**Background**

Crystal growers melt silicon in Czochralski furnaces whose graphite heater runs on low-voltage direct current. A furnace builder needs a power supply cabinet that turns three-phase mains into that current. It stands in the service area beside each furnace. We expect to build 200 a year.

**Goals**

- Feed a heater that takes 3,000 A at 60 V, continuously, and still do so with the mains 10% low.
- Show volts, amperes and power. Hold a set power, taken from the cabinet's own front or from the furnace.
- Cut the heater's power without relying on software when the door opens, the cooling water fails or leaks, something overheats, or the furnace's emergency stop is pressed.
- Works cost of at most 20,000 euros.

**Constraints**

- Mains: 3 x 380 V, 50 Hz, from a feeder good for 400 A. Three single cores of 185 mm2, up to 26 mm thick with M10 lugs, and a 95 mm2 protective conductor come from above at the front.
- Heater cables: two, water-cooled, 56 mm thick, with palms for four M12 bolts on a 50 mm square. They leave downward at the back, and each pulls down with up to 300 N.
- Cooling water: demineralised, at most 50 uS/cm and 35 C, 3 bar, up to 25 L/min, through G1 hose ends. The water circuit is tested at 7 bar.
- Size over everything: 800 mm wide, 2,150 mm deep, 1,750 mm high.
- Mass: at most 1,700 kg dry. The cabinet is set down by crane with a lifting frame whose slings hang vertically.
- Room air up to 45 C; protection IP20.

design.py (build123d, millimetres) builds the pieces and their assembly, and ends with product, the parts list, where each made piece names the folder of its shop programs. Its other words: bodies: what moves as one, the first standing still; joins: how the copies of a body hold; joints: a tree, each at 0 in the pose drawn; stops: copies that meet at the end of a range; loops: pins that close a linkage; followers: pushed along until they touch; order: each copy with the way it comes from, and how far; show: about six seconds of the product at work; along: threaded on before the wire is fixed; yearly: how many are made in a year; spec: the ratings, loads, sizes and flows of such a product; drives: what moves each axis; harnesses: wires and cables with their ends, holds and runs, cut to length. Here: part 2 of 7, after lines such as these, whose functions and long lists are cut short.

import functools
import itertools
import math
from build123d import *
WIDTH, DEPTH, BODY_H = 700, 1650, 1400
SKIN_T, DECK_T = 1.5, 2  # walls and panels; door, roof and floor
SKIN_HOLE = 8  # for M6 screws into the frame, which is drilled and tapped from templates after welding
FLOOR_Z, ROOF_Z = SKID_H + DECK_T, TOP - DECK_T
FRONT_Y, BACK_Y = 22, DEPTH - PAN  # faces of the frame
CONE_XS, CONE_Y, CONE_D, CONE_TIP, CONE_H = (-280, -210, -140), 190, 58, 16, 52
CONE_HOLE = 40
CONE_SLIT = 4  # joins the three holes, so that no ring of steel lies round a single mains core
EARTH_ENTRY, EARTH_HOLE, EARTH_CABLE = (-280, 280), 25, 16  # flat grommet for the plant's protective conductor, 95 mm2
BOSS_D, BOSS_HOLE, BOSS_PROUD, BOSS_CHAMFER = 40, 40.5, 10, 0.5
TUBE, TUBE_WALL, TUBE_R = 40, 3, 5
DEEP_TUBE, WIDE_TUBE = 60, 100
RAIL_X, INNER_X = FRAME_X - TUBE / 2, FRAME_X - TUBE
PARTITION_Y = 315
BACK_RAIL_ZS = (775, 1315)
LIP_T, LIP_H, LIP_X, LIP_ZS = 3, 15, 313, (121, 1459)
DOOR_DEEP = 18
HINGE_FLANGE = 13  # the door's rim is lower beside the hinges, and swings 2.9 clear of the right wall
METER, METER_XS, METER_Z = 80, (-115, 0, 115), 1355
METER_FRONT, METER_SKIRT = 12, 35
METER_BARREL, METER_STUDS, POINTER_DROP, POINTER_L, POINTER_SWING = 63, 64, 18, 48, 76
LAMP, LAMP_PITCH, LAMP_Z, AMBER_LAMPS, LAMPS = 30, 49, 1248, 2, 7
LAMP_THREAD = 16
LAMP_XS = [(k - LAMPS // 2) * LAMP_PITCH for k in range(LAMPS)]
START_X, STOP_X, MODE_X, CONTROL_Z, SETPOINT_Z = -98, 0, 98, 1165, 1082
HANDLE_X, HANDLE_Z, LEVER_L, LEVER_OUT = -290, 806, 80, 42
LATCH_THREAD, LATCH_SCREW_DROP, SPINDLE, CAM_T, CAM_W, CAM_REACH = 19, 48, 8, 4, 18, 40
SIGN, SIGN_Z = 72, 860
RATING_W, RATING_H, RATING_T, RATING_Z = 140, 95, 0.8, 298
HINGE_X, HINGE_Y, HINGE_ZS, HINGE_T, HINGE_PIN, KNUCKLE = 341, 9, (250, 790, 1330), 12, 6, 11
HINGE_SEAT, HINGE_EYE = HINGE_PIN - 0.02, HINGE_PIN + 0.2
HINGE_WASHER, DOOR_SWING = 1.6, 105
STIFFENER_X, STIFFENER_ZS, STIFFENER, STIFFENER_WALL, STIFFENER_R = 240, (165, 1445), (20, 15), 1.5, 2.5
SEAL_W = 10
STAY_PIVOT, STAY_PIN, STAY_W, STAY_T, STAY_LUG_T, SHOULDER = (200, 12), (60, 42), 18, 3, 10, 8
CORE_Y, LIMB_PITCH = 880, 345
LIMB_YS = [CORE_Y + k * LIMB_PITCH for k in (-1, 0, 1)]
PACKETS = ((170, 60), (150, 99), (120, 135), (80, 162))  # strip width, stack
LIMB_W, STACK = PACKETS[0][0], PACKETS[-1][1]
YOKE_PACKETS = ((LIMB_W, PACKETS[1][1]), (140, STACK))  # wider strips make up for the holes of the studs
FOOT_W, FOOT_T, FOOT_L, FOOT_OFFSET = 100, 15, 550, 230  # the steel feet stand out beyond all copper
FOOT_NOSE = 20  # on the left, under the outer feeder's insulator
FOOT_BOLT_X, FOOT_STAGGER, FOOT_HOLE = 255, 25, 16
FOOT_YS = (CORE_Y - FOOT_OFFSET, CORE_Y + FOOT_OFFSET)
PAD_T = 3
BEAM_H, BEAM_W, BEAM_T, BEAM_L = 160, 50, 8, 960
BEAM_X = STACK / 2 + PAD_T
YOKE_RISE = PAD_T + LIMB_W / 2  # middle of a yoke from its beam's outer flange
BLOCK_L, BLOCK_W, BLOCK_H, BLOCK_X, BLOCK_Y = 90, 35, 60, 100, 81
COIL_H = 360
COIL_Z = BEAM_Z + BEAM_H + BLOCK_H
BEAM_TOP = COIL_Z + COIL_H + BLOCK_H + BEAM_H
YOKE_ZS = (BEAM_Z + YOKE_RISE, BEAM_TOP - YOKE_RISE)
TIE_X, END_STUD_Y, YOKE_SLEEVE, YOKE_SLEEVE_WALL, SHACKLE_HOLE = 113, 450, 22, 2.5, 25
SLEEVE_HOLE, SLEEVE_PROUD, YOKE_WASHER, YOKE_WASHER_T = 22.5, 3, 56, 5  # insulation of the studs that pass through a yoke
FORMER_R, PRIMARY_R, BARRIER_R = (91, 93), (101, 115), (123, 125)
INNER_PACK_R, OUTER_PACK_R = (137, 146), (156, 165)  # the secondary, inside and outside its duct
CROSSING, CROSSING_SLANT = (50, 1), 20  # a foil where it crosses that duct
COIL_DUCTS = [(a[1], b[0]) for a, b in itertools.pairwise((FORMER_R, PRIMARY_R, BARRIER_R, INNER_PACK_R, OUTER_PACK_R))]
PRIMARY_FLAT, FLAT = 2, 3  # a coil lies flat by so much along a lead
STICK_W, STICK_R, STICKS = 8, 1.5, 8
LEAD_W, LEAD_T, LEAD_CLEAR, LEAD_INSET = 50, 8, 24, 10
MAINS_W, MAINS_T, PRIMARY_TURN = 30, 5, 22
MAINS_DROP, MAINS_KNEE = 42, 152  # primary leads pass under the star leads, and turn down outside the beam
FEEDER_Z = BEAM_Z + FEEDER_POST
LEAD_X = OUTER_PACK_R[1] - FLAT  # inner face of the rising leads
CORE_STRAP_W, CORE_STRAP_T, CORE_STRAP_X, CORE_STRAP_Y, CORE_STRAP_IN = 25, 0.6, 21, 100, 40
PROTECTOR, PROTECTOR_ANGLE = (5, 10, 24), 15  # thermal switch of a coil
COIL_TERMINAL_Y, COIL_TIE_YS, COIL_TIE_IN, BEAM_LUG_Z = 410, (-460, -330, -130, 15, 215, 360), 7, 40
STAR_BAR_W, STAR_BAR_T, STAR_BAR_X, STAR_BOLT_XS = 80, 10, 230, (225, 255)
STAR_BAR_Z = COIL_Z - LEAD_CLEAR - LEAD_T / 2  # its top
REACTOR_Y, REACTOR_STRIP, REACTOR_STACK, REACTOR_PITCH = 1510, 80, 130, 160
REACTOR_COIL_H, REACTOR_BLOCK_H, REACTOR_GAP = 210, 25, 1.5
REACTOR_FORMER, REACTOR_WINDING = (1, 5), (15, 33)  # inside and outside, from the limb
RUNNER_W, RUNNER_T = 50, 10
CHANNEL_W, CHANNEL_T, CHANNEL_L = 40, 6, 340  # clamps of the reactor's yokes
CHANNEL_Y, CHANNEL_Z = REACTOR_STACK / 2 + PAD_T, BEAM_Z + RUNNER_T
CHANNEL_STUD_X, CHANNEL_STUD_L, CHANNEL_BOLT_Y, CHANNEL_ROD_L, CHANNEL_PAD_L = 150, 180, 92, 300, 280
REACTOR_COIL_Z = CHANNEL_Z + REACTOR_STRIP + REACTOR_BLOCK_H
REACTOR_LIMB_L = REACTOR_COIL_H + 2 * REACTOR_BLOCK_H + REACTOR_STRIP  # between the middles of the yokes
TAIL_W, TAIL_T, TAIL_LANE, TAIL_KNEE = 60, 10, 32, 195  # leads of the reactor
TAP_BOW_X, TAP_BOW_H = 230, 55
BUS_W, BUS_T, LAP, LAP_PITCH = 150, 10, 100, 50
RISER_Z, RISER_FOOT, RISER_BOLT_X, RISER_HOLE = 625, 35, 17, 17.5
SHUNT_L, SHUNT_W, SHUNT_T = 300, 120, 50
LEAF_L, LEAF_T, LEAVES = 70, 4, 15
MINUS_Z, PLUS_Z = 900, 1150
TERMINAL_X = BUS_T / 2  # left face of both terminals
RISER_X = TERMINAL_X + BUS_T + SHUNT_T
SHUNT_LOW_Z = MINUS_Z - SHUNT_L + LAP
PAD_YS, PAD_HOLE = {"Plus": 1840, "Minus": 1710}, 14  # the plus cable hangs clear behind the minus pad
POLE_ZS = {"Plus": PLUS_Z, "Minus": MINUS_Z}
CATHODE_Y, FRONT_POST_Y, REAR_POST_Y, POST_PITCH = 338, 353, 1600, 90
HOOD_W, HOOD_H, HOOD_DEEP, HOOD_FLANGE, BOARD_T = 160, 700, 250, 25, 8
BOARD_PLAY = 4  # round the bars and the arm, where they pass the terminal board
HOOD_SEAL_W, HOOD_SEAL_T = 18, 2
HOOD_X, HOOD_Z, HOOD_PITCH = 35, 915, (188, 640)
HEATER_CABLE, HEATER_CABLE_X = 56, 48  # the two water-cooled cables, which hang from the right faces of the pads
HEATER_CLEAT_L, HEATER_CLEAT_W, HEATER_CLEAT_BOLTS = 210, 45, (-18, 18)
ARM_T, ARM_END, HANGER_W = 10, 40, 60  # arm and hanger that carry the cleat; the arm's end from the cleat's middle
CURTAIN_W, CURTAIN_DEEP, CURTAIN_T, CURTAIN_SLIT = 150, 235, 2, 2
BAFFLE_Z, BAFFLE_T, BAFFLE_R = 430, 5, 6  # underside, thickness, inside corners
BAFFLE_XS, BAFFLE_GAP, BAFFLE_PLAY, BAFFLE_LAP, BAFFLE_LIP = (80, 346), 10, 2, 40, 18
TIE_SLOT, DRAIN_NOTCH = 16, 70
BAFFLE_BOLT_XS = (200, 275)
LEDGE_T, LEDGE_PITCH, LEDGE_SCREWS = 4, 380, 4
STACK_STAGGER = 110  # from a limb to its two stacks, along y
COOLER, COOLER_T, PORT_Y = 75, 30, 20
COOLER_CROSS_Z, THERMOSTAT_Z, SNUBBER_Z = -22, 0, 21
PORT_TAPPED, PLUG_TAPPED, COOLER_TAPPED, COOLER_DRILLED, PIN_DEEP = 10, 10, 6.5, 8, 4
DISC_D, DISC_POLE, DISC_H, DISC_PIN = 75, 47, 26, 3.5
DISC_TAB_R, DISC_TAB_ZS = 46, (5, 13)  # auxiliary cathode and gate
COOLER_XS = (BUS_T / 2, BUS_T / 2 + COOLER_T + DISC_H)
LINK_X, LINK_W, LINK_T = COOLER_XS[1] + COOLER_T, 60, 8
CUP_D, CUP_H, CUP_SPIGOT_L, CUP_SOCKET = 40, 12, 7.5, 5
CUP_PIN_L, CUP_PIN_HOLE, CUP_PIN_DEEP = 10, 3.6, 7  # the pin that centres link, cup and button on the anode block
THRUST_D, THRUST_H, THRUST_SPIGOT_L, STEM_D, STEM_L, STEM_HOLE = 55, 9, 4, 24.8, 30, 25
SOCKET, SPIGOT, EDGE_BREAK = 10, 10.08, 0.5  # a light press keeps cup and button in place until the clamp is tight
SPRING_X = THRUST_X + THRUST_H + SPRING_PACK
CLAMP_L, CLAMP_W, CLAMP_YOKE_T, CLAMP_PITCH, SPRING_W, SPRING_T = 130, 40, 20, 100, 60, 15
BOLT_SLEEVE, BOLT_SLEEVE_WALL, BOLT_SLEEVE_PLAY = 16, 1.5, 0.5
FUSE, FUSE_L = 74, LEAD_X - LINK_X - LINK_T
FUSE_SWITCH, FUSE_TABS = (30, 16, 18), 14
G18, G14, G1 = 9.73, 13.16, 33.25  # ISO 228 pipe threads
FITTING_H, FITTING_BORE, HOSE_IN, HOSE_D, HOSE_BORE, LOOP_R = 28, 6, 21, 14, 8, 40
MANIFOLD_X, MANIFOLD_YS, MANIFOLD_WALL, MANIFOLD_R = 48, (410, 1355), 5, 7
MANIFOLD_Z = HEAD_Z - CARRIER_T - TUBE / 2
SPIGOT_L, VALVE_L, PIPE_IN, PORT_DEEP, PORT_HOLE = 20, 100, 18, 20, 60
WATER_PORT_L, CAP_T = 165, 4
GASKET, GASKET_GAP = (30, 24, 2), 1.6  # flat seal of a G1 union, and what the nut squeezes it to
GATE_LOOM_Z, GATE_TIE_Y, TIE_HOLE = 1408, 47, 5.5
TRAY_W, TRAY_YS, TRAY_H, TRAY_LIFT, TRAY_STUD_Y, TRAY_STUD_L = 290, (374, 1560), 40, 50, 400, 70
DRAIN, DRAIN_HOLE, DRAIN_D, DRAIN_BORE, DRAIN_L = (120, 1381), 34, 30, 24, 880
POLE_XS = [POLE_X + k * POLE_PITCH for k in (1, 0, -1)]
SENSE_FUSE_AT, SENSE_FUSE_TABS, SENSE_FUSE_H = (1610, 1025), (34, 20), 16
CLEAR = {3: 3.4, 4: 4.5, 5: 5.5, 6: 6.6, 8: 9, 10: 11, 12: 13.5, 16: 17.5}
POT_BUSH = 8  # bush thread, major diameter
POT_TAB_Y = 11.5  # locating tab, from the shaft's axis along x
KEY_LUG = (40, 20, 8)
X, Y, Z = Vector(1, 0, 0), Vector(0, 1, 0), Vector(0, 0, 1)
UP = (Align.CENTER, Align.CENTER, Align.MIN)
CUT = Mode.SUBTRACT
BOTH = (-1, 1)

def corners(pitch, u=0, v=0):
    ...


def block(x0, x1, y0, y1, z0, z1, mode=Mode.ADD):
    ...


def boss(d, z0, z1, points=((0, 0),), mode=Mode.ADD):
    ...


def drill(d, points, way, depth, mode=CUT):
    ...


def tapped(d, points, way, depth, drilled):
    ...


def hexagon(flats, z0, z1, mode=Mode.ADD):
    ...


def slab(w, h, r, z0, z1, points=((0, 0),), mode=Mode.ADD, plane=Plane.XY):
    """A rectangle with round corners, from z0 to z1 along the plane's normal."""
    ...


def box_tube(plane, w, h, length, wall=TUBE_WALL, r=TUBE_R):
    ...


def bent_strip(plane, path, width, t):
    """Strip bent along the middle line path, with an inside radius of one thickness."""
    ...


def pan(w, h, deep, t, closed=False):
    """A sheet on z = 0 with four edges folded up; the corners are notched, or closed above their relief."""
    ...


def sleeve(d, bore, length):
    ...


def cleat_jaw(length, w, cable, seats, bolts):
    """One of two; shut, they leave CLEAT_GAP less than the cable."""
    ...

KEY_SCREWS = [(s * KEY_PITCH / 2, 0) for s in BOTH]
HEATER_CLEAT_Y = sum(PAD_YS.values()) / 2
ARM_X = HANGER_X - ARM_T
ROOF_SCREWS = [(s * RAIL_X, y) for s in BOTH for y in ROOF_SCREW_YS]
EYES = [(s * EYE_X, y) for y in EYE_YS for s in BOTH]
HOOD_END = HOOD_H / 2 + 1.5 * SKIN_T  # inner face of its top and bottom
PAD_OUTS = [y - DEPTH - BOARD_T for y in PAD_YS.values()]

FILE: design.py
def make_roof():
    with BuildPart() as roof:
        slab(WIDTH, DEPTH - FRONT_Y, 3, 0, DECK_T, [(0, (DEPTH + FRONT_Y) / 2)])
        boss(CONE_HOLE, 0, DECK_T, [(x, CONE_Y) for x in CONE_XS], CUT)
        block(CONE_XS[0], CONE_XS[-1], CONE_Y - CONE_SLIT / 2, CONE_Y + CONE_SLIT / 2, 0, DECK_T, CUT)
        boss(EARTH_HOLE, 0, DECK_T, [EARTH_ENTRY], CUT)
        boss(BOSS_D + 8, 0, DECK_T, EYES, CUT)
        boss(SKIN_HOLE, 0, DECK_T, ROOF_SCREWS, CUT)
    return roof.part


def make_terminal_board():
    with BuildPart() as board:
        slab(HOOD_W + 2 * HOOD_FLANGE, HOOD_H, 5, 0, BOARD_T)
        slab(BUS_T + 2 * BOARD_PLAY, BUS_W + 2 * BOARD_PLAY, 3, 0, BOARD_T, [(TERMINAL_X + BUS_T / 2 - HOOD_X, z - HOOD_Z) for z in POLE_ZS.values()], CUT)
        slab(ARM_T + 2 * BOARD_PLAY, TUBE + 2 * BOARD_PLAY, 3, 0, BOARD_T, [(ARM_X + ARM_T / 2 - HOOD_X, BACK_RAIL_ZS[0] - HOOD_Z)], CUT)
        boss(CLEAR[6], 0, BOARD_T, corners(HOOD_PITCH), CUT)
    return board.part


def make_terminal_hood():
    """Covers the DC pads; it slides over the heater cables, which leave downward. Its top reaches over the terminal board to a seal on the back panel."""
    t = SKIN_T
    end, lip = HOOD_END + t / 2, HOOD_DEEP + BOARD_T - HOOD_SEAL_T - t / 2
    with BuildPart() as hood:
        bent_strip(Plane.YZ, [(-end, HOOD_DEEP), (-end, t / 2), (end, t / 2), (end, lip), (end + HOOD_FLANGE, lip)], HOOD_W - 2 * t, t)
        with BuildSketch(Plane.XZ.offset(HOOD_END)):
            with Locations((HEATER_CABLE_X - HOOD_X, HOOD_DEEP)):
                SlotCenterToCenter(2 * max(PAD_OUTS), HEATER_CABLE + 8, rotation=90)
        extrude(amount=t, mode=CUT)
    return hood.part


def make_hood_side():
    """Welded watertight to the hood."""
    t = SKIN_T
    with BuildPart() as side:
        bent_strip(Plane.XZ, [(0, t / 2), (HOOD_DEEP - t / 2, t / 2), (HOOD_DEEP - t / 2, t + HOOD_FLANGE)], 2 * (HOOD_END + t), t)
        drill(CLEAR[6], [(HOOD_DEEP, s * HOOD_PITCH[1] / 2, t + (HOOD_PITCH[0] - HOOD_W) / 2) for s in BOTH], -X, t)
    return side.part


def make_hood_seal():
    """Foam strip, drawn as the hood presses it."""
    with BuildPart() as seal:
        Box(HOOD_W - 2 * SKIN_T, HOOD_SEAL_W, HOOD_SEAL_T, align=UP)
    return seal.part


def make_heater_cleat():
    return cleat_jaw(HEATER_CLEAT_L, HEATER_CLEAT_W, HEATER_CABLE, [y - HEATER_CLEAT_Y for y in PAD_YS.values()], HEATER_CLEAT_BOLTS)


def make_hood_curtain():
    """Slit rubber that closes round the cables and keeps fingers out; it meets the terminal board on y = 0."""
    with BuildPart() as curtain:
        with BuildSketch():
            Rectangle(CURTAIN_W, CURTAIN_DEEP, align=(Align.CENTER, Align.MIN))
            with Locations((HEATER_CABLE_X - HOOD_X, 0)):
                SlotOverall(2 * max(PAD_OUTS) + HEATER_CABLE, CURTAIN_SLIT, rotation=90, mode=CUT)
                with Locations(*[(0, out) for out in PAD_OUTS]):
                    SlotOverall(HEATER_CABLE, CURTAIN_SLIT, mode=CUT)
        extrude(amount=CURTAIN_T)
    return curtain.part


def make_cable_cone():
    """Rubber entry, cut back on site to the size of the mains cable."""
    rim, neck, tip = CONE_D / 2, CONE_HOLE / 2, CONE_TIP / 2
    with BuildPart() as cone:
        with BuildSketch(Plane.XZ) as half:
            Polygon((neck - 3, -5), (neck + 2, -5), (neck + 2, -DECK_T), (neck, -DECK_T), (neck, 0), (rim, 0), (rim, 4),
                    (tip, CONE_H), (0, CONE_H), (0, CONE_H - 3), (tip - 4, CONE_H - 3), (neck - 3, 10), align=None)
            fillet(half.vertices().filter_by(lambda v: abs(v.X - tip) < 0.1), 7)
        revolve(axis=Axis.Z)
    return cone.part


# ======== Door. It lies with its outer face on z = 0; x runs to the left in the cabinet, y up.

DOOR_H, DOOR_MID = ROOF_Z - FLOOR_Z, (ROOF_Z + FLOOR_Z) / 2
METER_FIXINGS = [(s * METER_STUDS / 2, s * METER_STUDS / 2) for s in BOTH]


def make_door():
    def spots(points):
        return [(-x, z - DOOR_MID) for x, z in points]

    controls = [(x, CONTROL_Z) for x in (START_X, STOP_X, MODE_X)]
    with BuildPart() as door:
        pan(WIDTH, DOOR_H, DOOR_DEEP, DECK_T, closed=True)
        block(-WIDTH / 2, -HINGE_X, -DOOR_H / 2, DOOR_H / 2, HINGE_FLANGE, DOOR_DEEP, CUT)
        boss(METER_BARREL + 2, 0, DECK_T, spots((x, METER_Z) for x in METER_XS), CUT)
        boss(CLEAR[3], 0, DECK_T, spots((x + u, METER_Z + v) for x in METER_XS for u, v in METER_FIXINGS), CUT)
        boss(LAMP_THREAD + 0.2, 0, DECK_T, spots((x, LAMP_Z) for x in LAMP_XS), CUT)
        boss(22.3, 0, DECK_T, spots(controls), CUT)  # IEC 60947-5-1 hole, with its key notch
        for u, v in spots(controls):
            block(u - 1.6, u + 1.6, v, v + 13, 0, DECK_T, CUT)
        boss(POT_BUSH + 0.2, 0, DECK_T, spots([(0, SETPOINT_Z)]), CUT)
        boss(3, 0, DECK_T, spots([(POT_TAB_Y, SETPOINT_Z)]), CUT)
        boss(LATCH_THREAD + 0.3, 0, DECK_T, spots([(HANDLE_X, HANDLE_Z)]), CUT)
        boss(CLEAR[4], 0, DECK_T, spots([(HANDLE_X, HANDLE_Z - LATCH_SCREW_DROP)]), CUT)
    return door.part


def make_door_stiffener():
    with BuildPart() as stiffener:
        box_tube(Plane.XY, *STIFFENER, STIFFENER_ZS[1] - STIFFENER_ZS[0], STIFFENER_WALL, STIFFENER_R)
    return stiffener.part


def make_hinge_lug():
    with BuildPart() as lug:
        boss(KNUCKLE, 0, HINGE_T)
        block(-KNUCKLE / 2, KNUCKLE / 2 - 0.5, DECK_T - HINGE_Y, 0, 0, HINGE_T)
        Hole(HINGE_EYE / 2)
    return lug.part


def make_stay_lug():
    with BuildPart() as lug:
        Box(30, 2 * (STAY_PIVOT[1] - DECK_T), STAY_LUG_T, align=UP)
        Hole(3)
    return lug.part


def make_key_lug():
    with BuildPart() as lug:
        Box(*KEY_LUG, align=UP)
        boss(4, 0, KEY_LUG[2], KEY_SCREWS, CUT)
    return lug.part


def stay_span(opening):
    """From the stay's pivot on the door to its pin on the sill."""
    hinge = Vector(HINGE_X, HINGE_Y)
    return Vector(STAY_PIN) - hinge - (Vector(STAY_PIVOT) - hinge).rotate(Axis.Z, opening)


STAY_SLOT = (round(stay_span(0).length) - 6, round(stay_span(DOOR_SWING).length, 1))


def make_door_stay():
    """The end of the slot stops the door; the friction of the sprung washers holds it open against 7 N at the handle."""
    near, far = STAY_SLOT
    with BuildPart() as stay:
        with BuildSketch():
            SlotCenterPoint((far / 2 + 2, 0), (0, 0), STAY_W)
            SlotCenterPoint(((near + far) / 2, 0), (far, 0), SHOULDER + 0.2, mode=CUT)
            Circle(SHOULDER / 2 + 0.1, mode=CUT)
        extrude(amount=STAY_T)
    return stay.part


def make_door_seal():
    """Foam strip, drawn unpressed, 2 thicker than the gap that the lip leaves."""
    w, h = 2 * LIP_X, LIP_ZS[1] - LIP_ZS[0]
    with BuildPart() as seal:
        with BuildSketch():
            Rectangle(w + SEAL_W, h + SEAL_W)
            Rectangle(w - SEAL_W, h - SEAL_W, mode=CUT)
        extrude(amount=FRONT_Y - LIP_H - DECK_T + 2)
    return seal.part


def make_rating_plate():
    with BuildPart() as plate:
        slab(RATING_W, RATING_H, 3, 0, RATING_T)
    return plate.part


def make_warning_sign():
    with BuildPart() as sign:
        with BuildSketch() as outline:
            RegularPolygon(SIGN / math.sqrt(3), 3, rotation=90)
            fillet(outline.vertices(), 2)
        extrude(amount=0.5)
    return sign.part


# Units in the door: its outer face is z = 0, and y is up.

CAM_Z = -(FRONT_Y + TUBE)  # the cam bears on the back of the front post
ROSE_H = 10


def make_latch_housing():
    with BuildPart() as housing:
        with BuildSketch():
            SlotCenterPoint((0, -LATCH_SCREW_DROP / 2), (0, 0), 22)
        extrude(amount=7)
        fillet(housing.edges().group_by(Axis.Z)[-1], 2)
        Cone(16, 14, ROSE_H, align=UP)
        boss(LATCH_THREAD, -16, 0)
        Hole(6.1)
        boss(4, 0, 5, [(0, -LATCH_SCREW_DROP)], CUT)
    return housing.part


def make_latch_handle():
    with BuildPart() as handle:
        with BuildSketch(Plane.XY.offset(LEVER_OUT - 9)):
            Circle(11)
            Polygon((-11, 0), (-7, 7 - LEVER_L), (7, 7 - LEVER_L), (11, 0), align=None)
            with Locations((0, 7 - LEVER_L)):
                Circle(7)
        extrude(amount=9)
        fillet(handle.edges().group_by(Axis.Z)[-1], 2.5)
        boss(20, ROSE_H + 0.1, LEVER_OUT - 9)
        boss(13, LEVER_OUT - 1, LEVER_OUT, mode=CUT)  # lock barrel and keyway
        block(-1, 1, -4, 4, LEVER_OUT - 8, LEVER_OUT, CUT)
        boss(12, CAM_Z, ROSE_H + 1)
        block(-SPINDLE / 2, SPINDLE / 2, -SPINDLE / 2, SPINDLE / 2, CAM_Z - CAM_T + 0.3, CAM_Z)
        boss(5, CAM_Z - CAM_T, CAM_Z + 8, mode=CUT)
    return handle.part


def make_latch_cam():
    """Its ramps draw the door onto the seal."""
    with BuildPart() as cam:
        with BuildSketch(Plane.XY.offset(CAM_Z)):
            SlotCenterPoint((CAM_W / 4 - CAM_REACH / 2, 0), (0, 0), CAM_W)
        extrude(amount=-CAM_T)
        sole = cam.faces().sort_by(Axis.Z)[-1]
        chamfer(sole.edges(), 6, 3, reference=sole)
        boss(CAM_W - 2, CAM_Z - CAM_T, CAM_Z)
        Box(SPINDLE + 0.1, SPINDLE + 0.1, -4 * CAM_Z, mode=CUT)
    return cam.part


METER_SPLIT = METER_SKIRT - METER / 2
DIAL_Z, METER_BACK, METER_TERMINAL, LAMP_BACK, LAMP_TABS = 3, 35, 15, 26, 8


def make_meter_case():
    half = METER / 2
    with BuildPart() as case:
        slab(METER, METER, 4, 0, METER_FRONT)
        chamfer(case.edges().group_by(Axis.Z)[-1], 1)
        block(-half, half, METER_SPLIT, half, DIAL_Z, METER_FRONT, CUT)
        block(-20, 20, -POINTER_DROP - 6, METER_SPLIT, DIAL_Z, METER_FRONT - 3, CUT)
        boss(METER_BARREL, -METER_BACK, 0)
        boss(3, -10, 0, METER_FIXINGS)
        boss(4, -METER_BACK - 10, -METER_BACK, [(s * METER_TERMINAL, 0) for s in BOTH])
        boss(2.1, -2, DIAL_Z, [(0, -POINTER_DROP)], CUT)
        boss(7, METER_FRONT, METER_FRONT + 1, [(0, -POINTER_DROP)])  # zero screw
        block(-4, 4, -POINTER_DROP - 0.5, -POINTER_DROP + 0.5, METER_FRONT + 0.3, METER_FRONT + 1, CUT)
    return case.part


def make_meter_dial():
    half, marks = METER / 2 - 4, 20
    with BuildPart() as dial:
        block(-half, half, METER_SPLIT, half, DIAL_Z, DIAL_Z + 2)
        with BuildSketch(Plane.XY.offset(DIAL_Z + 2)):
            with Locations((0, -POINTER_DROP)):
                for count, length in ((marks + 1, 3), (marks // 5 + 1, 6)):
                    with PolarLocations(POINTER_L + 2 - length / 2, count, 90 - POINTER_SWING / 2, POINTER_SWING, endpoint=True):
                        Rectangle(length, 0.6)
        extrude(amount=-0.3, mode=CUT)
    return dial.part


def make_meter_pointer():
    with BuildPart() as pointer:
        boss(2, -1.9, DIAL_Z + 3)
        with BuildSketch(Plane.XY.offset(DIAL_Z + 3)):
            Circle(3)
            Rectangle(POINTER_L, 0.8, rotation=90 + POINTER_SWING / 2, align=(Align.MIN, Align.CENTER))
        extrude(amount=0.6)
    return pointer.part


def make_meter_window():
    half = METER / 2
    with BuildPart() as window:
        slab(METER, METER, 4, DIAL_Z, METER_FRONT)
        chamfer(window.edges().group_by(Axis.Z)[-1], 1)
        slab(METER - 4, METER - 4, 2, DIAL_Z, METER_FRONT - 2, mode=CUT)
        block(-half, half, -half, METER_SPLIT, 0, METER_FRONT, CUT)
    return window.part


def make_lamp_body():
    with BuildPart() as body:
        slab(LAMP, LAMP, 2, 0, 7)
        slab(LAMP - 5, LAMP - 5, 1, 4, 7, mode=CUT)
        boss(LAMP_THREAD, -LAMP_BACK, 0)
        for s in BOTH:  # tabs 2.8 x 0.5
            block(s * LAMP_TABS / 2 - 0.25, s * LAMP_TABS / 2 + 0.25, -1.4, 1.4, -LAMP_BACK - 7, -LAMP_BACK)
    return body.part


def make_lamp_lens():
    with BuildPart() as lens:
        slab(LAMP - 5, LAMP - 5, 1, 4, 9)
        chamfer(lens.edges().group_by(Axis.Z)[-1], 0.6)
    return lens.part


# ======== Transformer. Core pieces are stacked along x; coil pieces stand on z = 0 about their limb.

LIMB_L = YOKE_ZS[1] - YOKE_ZS[0]  # between the middles of the yokes
YOKE_STUD_YS = [s * y for y in (LIMB_PITCH / 2, END_STUD_Y) for s in BOTH]
PROTECTOR_SEAT = Rot(0, 0, PROTECTOR_ANGLE) * Pos(PRIMARY_R[1], 0, COIL_H - LEAD_INSET)


def mitred(outline, plane, reach, packets=PACKETS):
    """Packets of strip about the plane's normal, cut to an outline in y and z."""
    with BuildSketch(plane) as steps:
        for width, stack in packets:
            Rectangle(stack, width)
    extrude(steps.sketch, amount=reach, both=True)
    with BuildSketch(Plane.YZ) as face:
        Polygon(*outline, align=None)
    extrude(face.sketch, amount=STACK, both=True, mode=Mode.INTERSECT)


def make_lower_yoke():
    h, p = LIMB_W / 2, LIMB_PITCH
    with BuildPart() as yoke:
        mitred([(-p - h, -h), (p + h, -h), (p - h, h), (h, h), (0, 0), (-h, h), (h - p, h)], Plane.XZ, p + h, YOKE_PACKETS)
        drill(YOKE_SLEEVE + 0.2, [(STACK / 2, y, 0) for y in YOKE_STUD_YS[:2]], -X, STACK)
    return yoke.part


def make_upper_yoke():
    """Two of its sheets are notched for the earthing strap."""
    with BuildPart() as yoke:
        add(make_lower_yoke())
        with Locations((CORE_STRAP_X, CORE_STRAP_Y, -LIMB_W / 2)):
            Box(CORE_STRAP_T, CORE_STRAP_W + 2, CORE_STRAP_IN + 1, align=UP, mode=CUT)
    return yoke.part


def make_core_strap():
    """Earths the core at one point; it lies on an upper beam at z = 0."""
    mid = CORE_STRAP_T / 2
    with BuildPart() as strap:
        bent_strip(Plane.XZ, [(CORE_STRAP_X, -PAD_T - CORE_STRAP_IN), (CORE_STRAP_X, mid), (TIE_X + 15, mid)], CORE_STRAP_W, CORE_STRAP_T)
        boss(CLEAR[8], 0, CORE_STRAP_T, [(TIE_X, 0)], CUT)
    return strap.part


def make_coil_protector():
    """Bimetal switch in a glass sleeve, banded to the primary, the hottest winding, where the air leaves it. Reactor coils and shunt have one too."""
    t, w, length = PROTECTOR
    with BuildPart() as switch:
        slab(t, w, 1.5, -length, 0, [(t / 2, 0)])
    return switch.part


COIL_TERMINAL, COIL_POLES = (26, 20, 18), 15


def make_coil_terminal():
    w, h, high = COIL_TERMINAL
    with BuildPart() as terminal:
        slab(w, h, 2, 0, high)
        Hole(CLEAR[4] / 2)
        boss(9, 3, high, mode=CUT)
        for s in BOTH:
            drill(4, [(e * COIL_POLES / 2, s * h / 2, high / 2) for e in BOTH], Y * -s, 7)
    return terminal.part


def make_outer_limb():
    h, p = LIMB_W / 2, LIMB_L / 2
    with BuildPart() as limb:
        mitred([(-h, h - p), (h, -p - h), (h, p + h), (-h, p - h)], Plane.XY, p + h)
    return limb.part


def make_middle_limb():
    h, p = LIMB_W / 2, LIMB_L / 2
    with BuildPart() as limb:
        mitred([(-h, h - p), (0, -p), (h, h - p), (h, p - h), (0, p), (-h, p - h)], Plane.XY, p)
    return limb.part


def core_beam(outer_holes, d):
    """Channel with its back on x = 0 and its outer flange on z = 0."""
    block(0, BEAM_W, -BEAM_L / 2, BEAM_L / 2, 0, BEAM_H)
    block(BEAM_T, BEAM_W, -BEAM_L / 2, BEAM_L / 2, BEAM_T, BEAM_H - BEAM_T, CUT)
    drill(SLEEVE_HOLE, [(0, y, YOKE_RISE) for y in YOKE_STUD_YS[:2]], X, BEAM_T)
    drill(CLEAR[16], [(0, y, YOKE_RISE) for y in YOKE_STUD_YS[2:]], X, BEAM_T)
    boss(CLEAR[12], BEAM_H - BEAM_T, BEAM_H, [(TIE_X - BEAM_X, s * LIMB_PITCH / 2) for s in BOTH], CUT)
    boss(d, 0, BEAM_T, [(TIE_X - BEAM_X, s * outer_holes) for s in BOTH], CUT)


def make_lower_beam():
    with BuildPart() as beam:
        core_beam(FOOT_OFFSET, CLEAR[12])
        drill(10, [(0, s * END_STUD_Y, BEAM_LUG_Z) for s in BOTH], X, BEAM_T)  # earth lead
    return beam.part


def make_upper_beam():
    with BuildPart() as beam:
        core_beam(TRAY_STUD_Y, CLEAR[8])
        boss(CLEAR[8], 0, BEAM_T, [(TIE_X - BEAM_X, CORE_STRAP_Y)], CUT)
        drill(10, [(0, y - CORE_Y, YOKE_RISE) for y in LIMB_YS], X, BEAM_T)
        drill(SHACKLE_HOLE, [(0, s * END_STUD_Y, BEAM_LUG_Z) for s in BOTH], X, BEAM_T)
        drill(4, [(0, COIL_TERMINAL_Y, YOKE_RISE)], X, BEAM_T)
        boss(TIE_HOLE, BEAM_H - BEAM_T, BEAM_H, [(BEAM_W - COIL_TIE_IN, y) for y in COIL_TIE_YS], CUT)
    return beam.part


def make_yoke_pad():
    with BuildPart() as pad:
        Box(2 * LIMB_PITCH + PACKETS[-1][0], PACKETS[-1][0], PAD_T, align=UP)
        boss(SLEEVE_HOLE, 0, PAD_T, [(y, 0) for y in YOKE_STUD_YS[:2]], CUT)
    return pad.part


def make_foot_pad():
    with BuildPart() as pad:
        Box(STACK, FOOT_W, PAD_T, align=UP)
    return pad.part


YOKE_SLEEVE_L = 2 * (BEAM_X + BEAM_T + SLEEVE_PROUD)


def make_yoke_sleeve():
    """Passes through yoke and beams into the insulating washers, so that its stud closes no turn round the core."""
    return sleeve(YOKE_SLEEVE, YOKE_SLEEVE - 2 * YOKE_SLEEVE_WALL, YOKE_SLEEVE_L)


def make_insulating_washer():
    return sleeve(YOKE_WASHER, SLEEVE_HOLE, YOKE_WASHER_T)


def foot_bar(nose=0):
    block(-FOOT_L / 2 - nose, FOOT_L / 2, -FOOT_W / 2, FOOT_W / 2, 0, FOOT_T)
    boss(FOOT_HOLE, 0, FOOT_T, [(s * FOOT_BOLT_X, FOOT_STAGGER) for s in BOTH], CUT)


FOOT_POST_XS = (POLE_XS[1], POLE_XS[2], -POLE_XS[0])  # under two feeders and the primary's star bar


def make_transformer_foot():
    with BuildPart() as foot:
        foot_bar(FOOT_NOSE)
        boss(12, 0, FOOT_T, [(s * TIE_X, 0) for s in BOTH], CUT)
        boss(8, 0, FOOT_T, [(x, -FOOT_STAGGER) for x in FOOT_POST_XS], CUT)
    return foot.part


def make_coil_block():
    with BuildPart() as part:
        Box(BLOCK_L, BLOCK_W, BLOCK_H, align=UP)
    return part.part


def make_coil_former():
    return sleeve(2 * FORMER_R[1], 2 * FORMER_R[0], COIL_H)


def make_coil_barrier():
    return sleeve(2 * BARRIER_R[1], 2 * BARRIER_R[0], COIL_H)


def stick(inner, outer, length=COIL_H):
    """Keeps a cooling duct open."""
    with BuildPart() as part:
        slab(outer - inner, STICK_W, STICK_R, 0, length)
    return part.part


def make_primary_stick():
    return stick(*COIL_DUCTS[0])


def make_barrier_stick():
    return stick(*COIL_DUCTS[2])


def make_duct_stick():
    return stick(*COIL_DUCTS[3])


def flatted(r, flat, sides, mode=Mode.ADD):
    """A coil's outside or bore, which lies flat along a lead on these sides."""
    with BuildSketch() as outline:
        Circle(r)
        with Locations(*[(s * r, 0) for s in sides]):
            Rectangle(2 * flat, r, mode=CUT)
    extrude(outline.sketch, amount=COIL_H, mode=mode)


def make_primary_winding():
    """31.5 turns of 112 mm2 in two layers, each on a duct: 220 V, 350 A. It starts inside at the star lead and ends outside at the line lead."""
    with BuildPart() as winding:
        flatted(PRIMARY_R[1], PRIMARY_FLAT, [-1])
        flatted(PRIMARY_R[0], PRIMARY_FLAT, [1], CUT)
    return winding.part


def make_secondary_winding():
    """Two foils 350 x 0.8, one for each star, wound together half a turn apart: 9 turns, 62.7 V and 866 A each.

    Both have the same length and the same distance from the primary, so the stars share the load evenly.
    """
    with BuildPart() as winding:
        flatted(OUTER_PACK_R[1], FLAT, BOTH)
        flatted(INNER_PACK_R[0], FLAT, BOTH, CUT)
        with BuildSketch():
            Circle(OUTER_PACK_R[0])
            Circle(INNER_PACK_R[1], mode=CUT)
            with Locations(*[(0, s * sum(COIL_DUCTS[3]) / 2) for s in BOTH]):
                Rectangle(*CROSSING, rotation=CROSSING_SLANT, mode=CUT)
        extrude(amount=COIL_H, mode=CUT)
    return winding.part


LEAD_TOP = PLUS_Z - COIL_Z + LEAD_W / 2
LEAD_XS = (INNER_PACK_R[0] - FLAT - LEAD_T / 2, LEAD_X + LEAD_T / 2)  # at the start and the finish of a foil


def phase_holes():
    drill(CLEAR[10], [(LEAD_X, 0, YOKE_ZS[1] - COIL_Z)], X, LEAD_T)
    drill(CLEAR[12], [(LEAD_X, 0, PLUS_Z - COIL_Z)], X, LEAD_T)


INNER_PHASE_PATH = [(LEAD_XS[0], LEAD_INSET), *((x, COIL_H + LEAD_CLEAR) for x in LEAD_XS), (LEAD_XS[1], LEAD_TOP)]


def make_inner_phase_lead():
    with BuildPart() as lead:
        bent_strip(Plane.XZ, INNER_PHASE_PATH, LEAD_W, LEAD_T)
        phase_holes()
    return lead.part


def make_outer_phase_lead():
    with BuildPart() as lead:
        block(LEAD_X, LEAD_X + LEAD_T, -LEAD_W / 2, LEAD_W / 2, LEAD_INSET, LEAD_TOP)
        phase_holes()
    return lead.part


def star_lead_path(x):
    return [(x, COIL_H - LEAD_INSET), (x, -LEAD_CLEAR), (STAR_BAR_X + STAR_BAR_W / 2, -LEAD_CLEAR)]


def star_lead(x):
    with BuildPart() as lead:
        bent_strip(Plane.XZ, star_lead_path(x), LEAD_W, LEAD_T)
        boss(CLEAR[10], -BLOCK_H, 0, [(u, 0) for u in STAR_BOLT_XS], CUT)
    return lead.part


def make_inner_star_lead():
    return star_lead(LEAD_XS[0])


def make_outer_star_lead():
    return star_lead(LEAD_XS[1])


PRIMARY_START_X, PRIMARY_END_X = (r - PRIMARY_FLAT + s * MAINS_T / 2 for r, s in zip(PRIMARY_R, BOTH))


def primary_lead_path(pole, x=PRIMARY_END_X):
    palm = FEEDER_Z + 1.5 * MAINS_T - COIL_Z
    return [(x, PRIMARY_TURN), (x, -MAINS_DROP), (MAINS_KNEE, -MAINS_DROP), (MAINS_KNEE, palm), (MAINS_W / 2 - POLE_XS[pole], palm)]


def primary_lead(pole, x=PRIMARY_END_X):
    with BuildPart() as lead:
        bent_strip(Plane.XZ, primary_lead_path(pole, x), MAINS_W, MAINS_T)
        boss(CLEAR[10], -COIL_Z, 0, [(-POLE_XS[pole], 0)], CUT)
    return lead.part


def make_short_primary_lead():
    return primary_lead(0)


def make_middle_primary_lead():
    return primary_lead(1)


def make_long_primary_lead():
    return primary_lead(2)


def make_primary_star_lead():
    return primary_lead(0, PRIMARY_START_X)


def make_primary_star_bar():
    with BuildPart() as bar:
        Box(MAINS_W, 2 * LIMB_PITCH + MAINS_W, MAINS_T, align=UP)
        boss(CLEAR[10], 0, MAINS_T, [(0, y - CORE_Y) for y in LIMB_YS], CUT)
        boss(CLEAR[8], 0, MAINS_T, [(0, y - FOOT_STAGGER - CORE_Y) for y in FOOT_YS], CUT)
    return bar.part


# ======== Star bars, interphase reactor and output

STAR_LAP_YS = (*LIMB_YS, REACTOR_Y)


def make_star_bar():
    """Turned over, it serves on the left."""
    half = STAR_BAR_T / 2
    with BuildPart() as bar:
        block(-STAR_BAR_W / 2, STAR_BAR_W / 2, -LEAD_W / 2, REACTOR_Y + TAIL_W / 2 - LIMB_YS[0], -half, half)
        boss(CLEAR[10], -half, half, [(x - STAR_BAR_X, y - LIMB_YS[0]) for x in STAR_BOLT_XS for y in STAR_LAP_YS], CUT)
    return bar.part


def make_reactor_foot():
    with BuildPart() as foot:
        foot_bar()
    return foot.part

def make_reactor_runner():
    with BuildPart() as runner:
        Box(RUNNER_W, 2 * (CHANNEL_Y + CHANNEL_W), RUNNER_T, align=UP)
        boss(10, 0, RUNNER_T, [(0, s * CHANNEL_BOLT_Y) for s in BOTH], CUT)
    return runner.part


def reactor_stack(length):
    """Mitred strips, stacked along x; their long edge faces +y."""
    h, p = REACTOR_STRIP / 2, length / 2
    with BuildPart() as stack:
        with BuildSketch(Plane.YZ):
            Polygon((-h, h - p), (h, -p - h), (h, p + h), (-h, p - h), align=None)
        extrude(amount=REACTOR_STACK / 2, both=True)
    return stack.part


def make_reactor_limb():
    """Half of a limb, from the gap to a yoke."""
    with BuildPart() as limb:
        add(reactor_stack(REACTOR_LIMB_L))
        split(bisect_by=Plane.XY.offset(REACTOR_GAP / 2))
    return limb.part


def make_gap_pad():
    """With one in each limb, 100 A of difference between the stars add only 0.2 T to the core."""
    with BuildPart() as pad:
        Box(REACTOR_STACK, REACTOR_STRIP, REACTOR_GAP, align=UP)
    return pad.part


def make_reactor_yoke():
    return reactor_stack(REACTOR_PITCH)


def make_reactor_clamp():
    """Channel with its back on x = 0; the holes in its outer flange take the foot bolts below, and lifting eyes above."""
    gauge, half = CHANNEL_BOLT_Y - CHANNEL_Y, CHANNEL_L / 2
    with BuildPart() as clamp:
        block(0, CHANNEL_W, -half, half, 0, REACTOR_STRIP)
        block(CHANNEL_T, CHANNEL_W, -half, half, CHANNEL_T, REACTOR_STRIP - CHANNEL_T, CUT)
        drill(CLEAR[12], [(0, s * CHANNEL_STUD_X, REACTOR_STRIP / 2) for s in BOTH], X, CHANNEL_T)
        boss(CLEAR[10], 0, CHANNEL_T, [(gauge, s * REACTOR_PITCH / 2) for s in BOTH], CUT)
        boss(CLEAR[10], REACTOR_STRIP - CHANNEL_T, REACTOR_STRIP, [(gauge, 0)], CUT)
    return clamp.part


def make_reactor_pad():
    with BuildPart() as pad:
        Box(CHANNEL_PAD_L, REACTOR_STRIP, PAD_T, align=UP)
    return pad.part


def make_reactor_block():
    with BuildPart() as part:
        Box(CHANNEL_W, CHANNEL_W, REACTOR_BLOCK_H, align=UP)
    return part.part


def round_reactor_limb(inside, outside):
    with BuildPart() as shell:
        for off, mode in ((outside, Mode.ADD), (inside, CUT)):
            slab(REACTOR_STRIP + 2 * off, REACTOR_STACK + 2 * off, off + REACTOR_FORMER[0], 0, REACTOR_COIL_H, mode=mode)
    return shell.part


def make_reactor_former():
    return round_reactor_limb(*REACTOR_FORMER)


def make_reactor_winding():
    """5 turns of two foils 200 x 1.5: 1500 A. Fired 90 degrees late, the stars differ by 0.141 Vs at 150 Hz: 1.41 T in the core."""
    return round_reactor_limb(*REACTOR_WINDING)


def make_reactor_stick():
    return stick(REACTOR_FORMER[1], REACTOR_WINDING[0], REACTOR_COIL_H)


REACTOR_EDGE = (REACTOR_PITCH + REACTOR_STRIP) / 2
TAIL_XS = (REACTOR_EDGE + REACTOR_WINDING[0] - TAIL_T / 2, REACTOR_EDGE + REACTOR_WINDING[1] + TAIL_T / 2)
TAIL_ARCH, TAIL_PALM, TAIL_TOP = REACTOR_COIL_H + LEAD_CLEAR, STAR_BAR_Z + TAIL_T / 2 - REACTOR_COIL_Z, RISER_Z - TAIL_T / 2 - REACTOR_COIL_Z
TAP_LEAD_PATH = [(TAIL_XS[0], LEAD_INSET), *((x, TAIL_TOP - TAP_BOW_H) for x in (TAIL_XS[0], TAP_BOW_X)), (TAP_BOW_X, TAIL_TOP), (-RISER_FOOT, TAIL_TOP)]
REACTOR_LEAD_PATH = [(TAIL_XS[1], LEAD_INSET), (TAIL_XS[1], TAIL_ARCH), (TAIL_KNEE, TAIL_ARCH), (TAIL_KNEE, TAIL_PALM), (STAR_BAR_X + STAR_BAR_W / 2, TAIL_PALM)]


def make_reactor_lead():
    """From the last turn to a star bar; the arch takes up expansion."""
    with BuildPart() as lead:
        bent_strip(Plane.XZ, REACTOR_LEAD_PATH, TAIL_W, TAIL_T)
        drill(CLEAR[10], [(x, 0, TAIL_PALM - TAIL_T / 2) for x in STAR_BOLT_XS], Z, TAIL_T)
    return lead.part


def make_tap_lead():
    """From the first turn over the upper yoke to the centre tap; the bow keeps expansion off the shunt."""
    with BuildPart() as lead:
        bent_strip(Plane.XZ, TAP_LEAD_PATH, TAIL_W, TAIL_T)
        drill(CLEAR[12], [(s * RISER_BOLT_X, 0, TAIL_TOP - TAIL_T / 2) for s in BOTH], Z, TAIL_T)
    return lead.part


TAP_BOLTS = corners((2 * RISER_BOLT_X, 2 * TAIL_LANE))
LAP_HOLES = corners((LAP_PITCH, LAP_PITCH))
RISER_PATH = [(-RISER_FOOT, BUS_T / 2), (RISER_X + BUS_T / 2, BUS_T / 2), (RISER_X + BUS_T / 2, SHUNT_LOW_Z + LAP / 2 - RISER_Z)]


def make_riser():
    """Its wide holes take up the tolerances between reactor and frame in all three directions."""
    with BuildPart() as riser:
        bent_strip(Plane.XZ, RISER_PATH, BUS_W, BUS_T)
        boss(RISER_HOLE, 0, BUS_T, TAP_BOLTS, CUT)
        drill(RISER_HOLE, [(RISER_X, y, SHUNT_LOW_Z - RISER_Z + z) for y, z in LAP_HOLES], X, BUS_T)
    return riser.part


SHUNT_SENSE = [Vector(SHUNT_T / 2, SHUNT_W / 2, (LAP - SHUNT_L) / 2 + s * 60) for s in BOTH]


def make_shunt():
    """Manganin leaves between two copper blocks; the origin is the middle of the upper lap. 3000 A are 60% of its rating: 30 mV, 90 W."""
    low, reach = LAP - SHUNT_L, SHUNT_W / 2
    with BuildPart() as shunt:
        for s, z in zip(BOTH, (low, 0)):
            block(0, SHUNT_T, -reach, reach, (low + s * LEAF_L) / 2, (low + s * SHUNT_L) / 2)
            drill(CLEAR[12], [(0, u, z + v) for u, v in LAP_HOLES], X, SHUNT_T)
        with Locations((SHUNT_T / 2, 0, low / 2)):
            with GridLocations(1, SHUNT_W / LEAVES, 1, LEAVES):
                Box(SHUNT_T - 2, LEAF_T, LEAF_L)
        drill(5, SHUNT_SENSE, -Y, 12)
    return shunt.part


def output_terminal(pole):
    pad = PAD_YS[pole] - REACTOR_Y
    with BuildPart() as bar:
        block(0, BUS_T, -LAP / 2, pad + LAP / 2, -BUS_W / 2, BUS_W / 2)
        drill(CLEAR[12], [(0, y, z) for y, z in LAP_HOLES], X, BUS_T)
        drill(CLEAR[10], [(0, REAR_POST_Y - REACTOR_Y, s * POST_PITCH / 2) for s in BOTH], X, BUS_T)
        drill(5, [(0, REAR_POST_Y - REACTOR_Y, 0)], X, BUS_T)  # voltage sense lead
        drill(PAD_HOLE, [(0, pad + y, z) for y, z in LAP_HOLES], X, BUS_T)  # four-hole cable pad, M12 on a square of 50
    return bar.part


def make_plus_terminal():
    return output_terminal("Plus")


def make_minus_terminal():
    return output_terminal("Minus")


def make_sense_fuse():
    """Two covered fuses side by side, each with a tab 4.8 x 0.8 at either end."""
    length, w = SENSE_FUSE_TABS
    with BuildPart() as base:
        slab(length + 10, w + 12, 2, 0, 3)
        slab(length + 6, 10, 1.5, 3, SENSE_FUSE_H, [(0, s * w / 2) for s in BOTH])
        Hole(CLEAR[4] / 2)
        with Locations(*[(x, y, SENSE_FUSE_H) for x, y in corners(SENSE_FUSE_TABS)]):
            Box(0.8, 4.8, 8, align=UP)
    return base.part


# ======== Air baffle. It shuts off the fans' room, so that their air rises through the coils' ducts and close along their outsides.

BAY_YS = (PARTITION_Y + DEEP_TUBE, BACK_Y - TUBE)  # between the posts
BAY_L, BAY_MID = BAY_YS[1] - BAY_YS[0], sum(BAY_YS) / 2
LEDGE_YS = [(k - (LEDGE_SCREWS - 1) / 2) * LEDGE_PITCH for k in range(LEDGE_SCREWS)]
BAFFLE_BOLTS = [(s * x, BAY_YS[1] - BAFFLE_LAP / 2) for s in BOTH for x in BAFFLE_BOLT_XS]


def coil_openings(t):
    off = REACTOR_WINDING[1] + BAFFLE_GAP
    boss(2 * (OUTER_PACK_R[1] + BAFFLE_GAP), 0, t, [(0, y) for y in LIMB_YS], CUT)
    slab(2 * (REACTOR_EDGE + off), REACTOR_STACK + 2 * off, off, 0, t, [(0, REACTOR_Y)], CUT)


def make_baffle_ledge():
    with BuildPart() as ledge:
        block(0, TUBE, -BAY_L / 2, BAY_L / 2, 0, LEDGE_T)
        block(0, LEDGE_T, -BAY_L / 2, BAY_L / 2, 0, TUBE)
        boss(6, 0, LEDGE_T, [(TUBE / 2, y) for y in LEDGE_YS], CUT)
    return ledge.part


def make_front_baffle():
    front, mid = PARTITION_Y + BAFFLE_PLAY + DECK_T / 2, DECK_T / 2
    with BuildPart() as baffle:
        bent_strip(Plane.YZ, [(front, BAFFLE_LIP), (front, mid), (BAY_YS[0] + BAFFLE_LAP, mid)], 2 * INNER_X, DECK_T)
        coil_openings(DECK_T)
    return baffle.part


def make_side_baffle():
    """Its tongues reach in between the coils. Turned over, it serves on the left."""
    with BuildPart() as baffle:
        block(*BAFFLE_XS, BAY_YS[0] + BAFFLE_PLAY, BAY_YS[1] - BAFFLE_PLAY, 0, BAFFLE_T)
        coil_openings(BAFFLE_T)
        slab(2 * (TAIL_KNEE + BAFFLE_GAP), TAIL_W + BAFFLE_GAP, BAFFLE_R, 0, BAFFLE_T, [(0, REACTOR_Y)], CUT)
        slab(2 * TIE_X + TIE_SLOT, TIE_SLOT, BAFFLE_R, 0, BAFFLE_T, [(0, CORE_Y + s * LIMB_PITCH / 2) for s in BOTH], CUT)
        slab(2 * (DRAIN[0] + BAFFLE_PLAY) + DRAIN_D, DRAIN_NOTCH, BAFFLE_R, 0, BAFFLE_T, [(0, DRAIN[1])], CUT)
        boss(CLEAR[6], 0, BAFFLE_T, [(RAIL_X, BAY_MID + y) for y in LEDGE_YS] + BAFFLE_BOLTS, CUT)
    return baffle.part


def make_rear_baffle():
    half = INNER_X - BAFFLE_PLAY
    with BuildPart() as baffle:
        block(-half, half, BAY_YS[1] - BAFFLE_LAP, DEPTH - SKIN_T - BAFFLE_PLAY, 0, BAFFLE_T)
        coil_openings(BAFFLE_T)
        boss(CLEAR[6], 0, BAFFLE_T, BAFFLE_BOLTS, CUT)
    return baffle.part


# ======== Thyristor stacks. A stack's axis is x, with the middle of the cathode bar at x = 0.

STACKS = [Pos(0, y - s * STACK_STAGGER, PLUS_Z) * Rot(0, 0, 90 - 90 * s) for y in LIMB_YS for s in BOTH]
STACK_YS = [y - s * STACK_STAGGER for y in LIMB_YS for s in BOTH]
FUSE_SWITCH_SEAT = Pos(LEAD_X - FUSE_L / 2, STACK_STAGGER, FUSE / 2)


def make_cathode_bar():
    with BuildPart() as bar:
        block(0, BUS_T, 0, REACTOR_Y + LAP / 2 - CATHODE_Y, -BUS_W / 2, BUS_W / 2)
        drill(CLEAR[12], [(0, y - CATHODE_Y, s * CLAMP_PITCH / 2) for y in STACK_YS for s in BOTH], X, BUS_T)
        drill(DISC_PIN, [(0, y - CATHODE_Y, 0) for y in STACK_YS], X, BUS_T)
        drill(CLEAR[10], [(0, FRONT_POST_Y - CATHODE_Y, s * POST_PITCH / 2) for s in BOTH], X, BUS_T)
        drill(CLEAR[12], [(0, REACTOR_Y - CATHODE_Y + y, z) for y, z in LAP_HOLES], X, BUS_T)
    return bar.part


PORT_DRILLED, PLUG_DRILLED = COOLER / 2 - COOLER_CROSS_Z + 6, COOLER / 2 + PORT_Y


def make_cooling_block():
    """Water goes down one bore, across the plugged one and up the other; ports to ISO 228."""
    half, mid = COOLER / 2, COOLER_T / 2
    with BuildPart() as cooler:
        block(0, COOLER_T, -half, half, -half, half)
        tapped(G14, [(mid, s * PORT_Y, half) for s in BOTH], -Z, PORT_TAPPED, PORT_DRILLED)
        tapped(G18, [(mid, -half, COOLER_CROSS_Z)], Y, PLUG_TAPPED, PLUG_DRILLED)
        tapped(4, [(mid, -half, z) for z in (THERMOSTAT_Z, SNUBBER_Z)], Y, COOLER_TAPPED, COOLER_DRILLED)
        drill(DISC_PIN, [(0, 0, 0)], X, PIN_DEEP)
        drill(DISC_PIN, [(COOLER_T, 0, 0)], -X, PIN_DEEP)
    return cooler.part


def make_thyristor():
    """The cathode is on z = 0; gate and auxiliary cathode have tabs 2.8 x 0.8."""
    with BuildPart() as disc:
        boss(DISC_POLE, 0, DISC_H)
        boss(62, 4, DISC_H - 4)
        for z in (9, 16, 19.5):  # sheds of the ceramic
            boss(66, z, z + 1.5)
        boss(DISC_D, DISC_TAB_ZS[0] - 0.4, DISC_TAB_ZS[0] + 0.4)
        for z in DISC_TAB_ZS:
            block(-DISC_TAB_R, 0, -1.4, 1.4, z - 0.4, z + 0.4)
        for z in (0, DISC_H - 2):
            boss(DISC_PIN + 0.1, z, z + 2, mode=CUT)
    return disc.part


def make_flexible_link():
    """Copper foils with press-welded palms; the bow takes up expansion."""
    mid, bow = LINK_T / 2, 66
    with BuildPart() as link:
        bent_strip(Plane.XY, [(mid, -35), (mid, bow - 22), (mid - 16, bow), (mid, bow + 22), (mid, STACK_STAGGER + 25)], LINK_W, LINK_T)
        drill(SOCKET, [(0, 0, 0)], X, LINK_T)
        drill(CLEAR[12], [(0, STACK_STAGGER, 0)], X, LINK_T)
    return link.part


def make_fuse():
    with BuildPart() as fuse:
        slab(FUSE, FUSE, 6, 3, FUSE_L - 3)
        boss(36, 0, FUSE_L)
        for z in (0, FUSE_L - 13):
            boss(12, z, z + 13, mode=CUT)
    return fuse.part


def make_fuse_switch():
    """Sits over the fuse's striker, and opens when the fuse has blown."""
    length, w, high = FUSE_SWITCH
    with BuildPart() as switch:
        slab(length + 14, w + 4, 2, 0, 4)
        slab(length, w, 2, 4, high)
        for s in BOTH:  # tabs 4.8 x 0.8
            block(s * FUSE_TABS / 2 - 0.4, s * FUSE_TABS / 2 + 0.4, -2.4, 2.4, high, high + 8)
    return switch.part


def make_insulating_cup():
    with BuildPart() as cup:
        boss(CUP_D, 0, CUP_H)
        boss(SPIGOT, -CUP_SPIGOT_L, 0)
        chamfer(cup.edges().sort_by(Axis.Z)[0], EDGE_BREAK)
        boss(SOCKET, CUP_H - CUP_SOCKET, CUP_H, mode=CUT)
        boss(CUP_PIN_HOLE, -CUP_SPIGOT_L, CUP_PIN_DEEP - CUP_SPIGOT_L, mode=CUT)
    return cup.part


def make_thrust_button():
    """Its stem guides the disc springs, free or tight, and centres the spring bar, through which it reaches."""
    with BuildPart() as button:
        boss(THRUST_D, 0, THRUST_H)
        boss(STEM_D, THRUST_H, THRUST_H + STEM_L)
        boss(SPIGOT, -THRUST_SPIGOT_L, 0)
        ends = button.edges().sort_by(Axis.Z)
        chamfer([ends[0], ends[-1]], EDGE_BREAK)
    return button.part


def clamp_bar(w, t, hole):
    Box(w, CLAMP_L, t, align=UP)
    boss(hole, 0, t, [(0, s * CLAMP_PITCH / 2) for s in BOTH], CUT)


def make_spring_bar():
    """The bolts are drawn in turn until a dial gauge on the bar shows the button's stem 1.66 further out: 24 kN, and 310 MPa in the bar."""
    with BuildPart() as bar:
        clamp_bar(SPRING_W, SPRING_T, CLEAR[12])
        Hole(STEM_HOLE / 2)
    return bar.part


def make_clamp_yoke():
    with BuildPart() as yoke:
        clamp_bar(CLAMP_W, CLAMP_YOKE_T, 12)
    return yoke.part


def make_bolt_sleeve():
    return sleeve(BOLT_SLEEVE, BOLT_SLEEVE - 2 * BOLT_SLEEVE_WALL, SPRING_X - BUS_T / 2 - BOLT_SLEEVE_PLAY)


def make_thermostat():
    with BuildPart() as switch:
        hexagon(16, 0, 3)
        boss(15, 3, 12)
        boss(4, -4, 0)
        for s in BOTH:
            block(s * 5 - 0.4, s * 5 + 0.4, -2.4, 2.4, 12, 21)
    return switch.part


def make_block_plug():
    with BuildPart() as plug:
        boss(14, 0, 3)
        boss(G18, -8, 0)
        hexagon(5, -2, 3, CUT)
    return plug.part


# ======== Water

HOSE_LOW = COOLER / 2 + FITTING_H - HOSE_IN  # ends of the hoses over a stack's axis
TRAY_Z = BEAM_TOP + TRAY_LIFT
TRAY_STUDS = corners((2 * TIE_X, 2 * TRAY_STUD_Y), 0, CORE_Y)
HOSE_RISE = MANIFOLD_Z - TUBE / 2 - FITTING_H + HOSE_IN - PLUS_Z - HOSE_LOW
PORT_XS = [x + COOLER_T / 2 for x in COOLER_XS]
VALVE_Y = MANIFOLD_YS[1] + SPIGOT_L + PIPE_IN + GASKET_GAP
WATER_PORT_Y = VALVE_Y + VALVE_L + GASKET_GAP + PIPE_IN
PORT_MOUTH_Y = WATER_PORT_Y + WATER_PORT_L
PORT_BORED = PORT_DEEP + 8
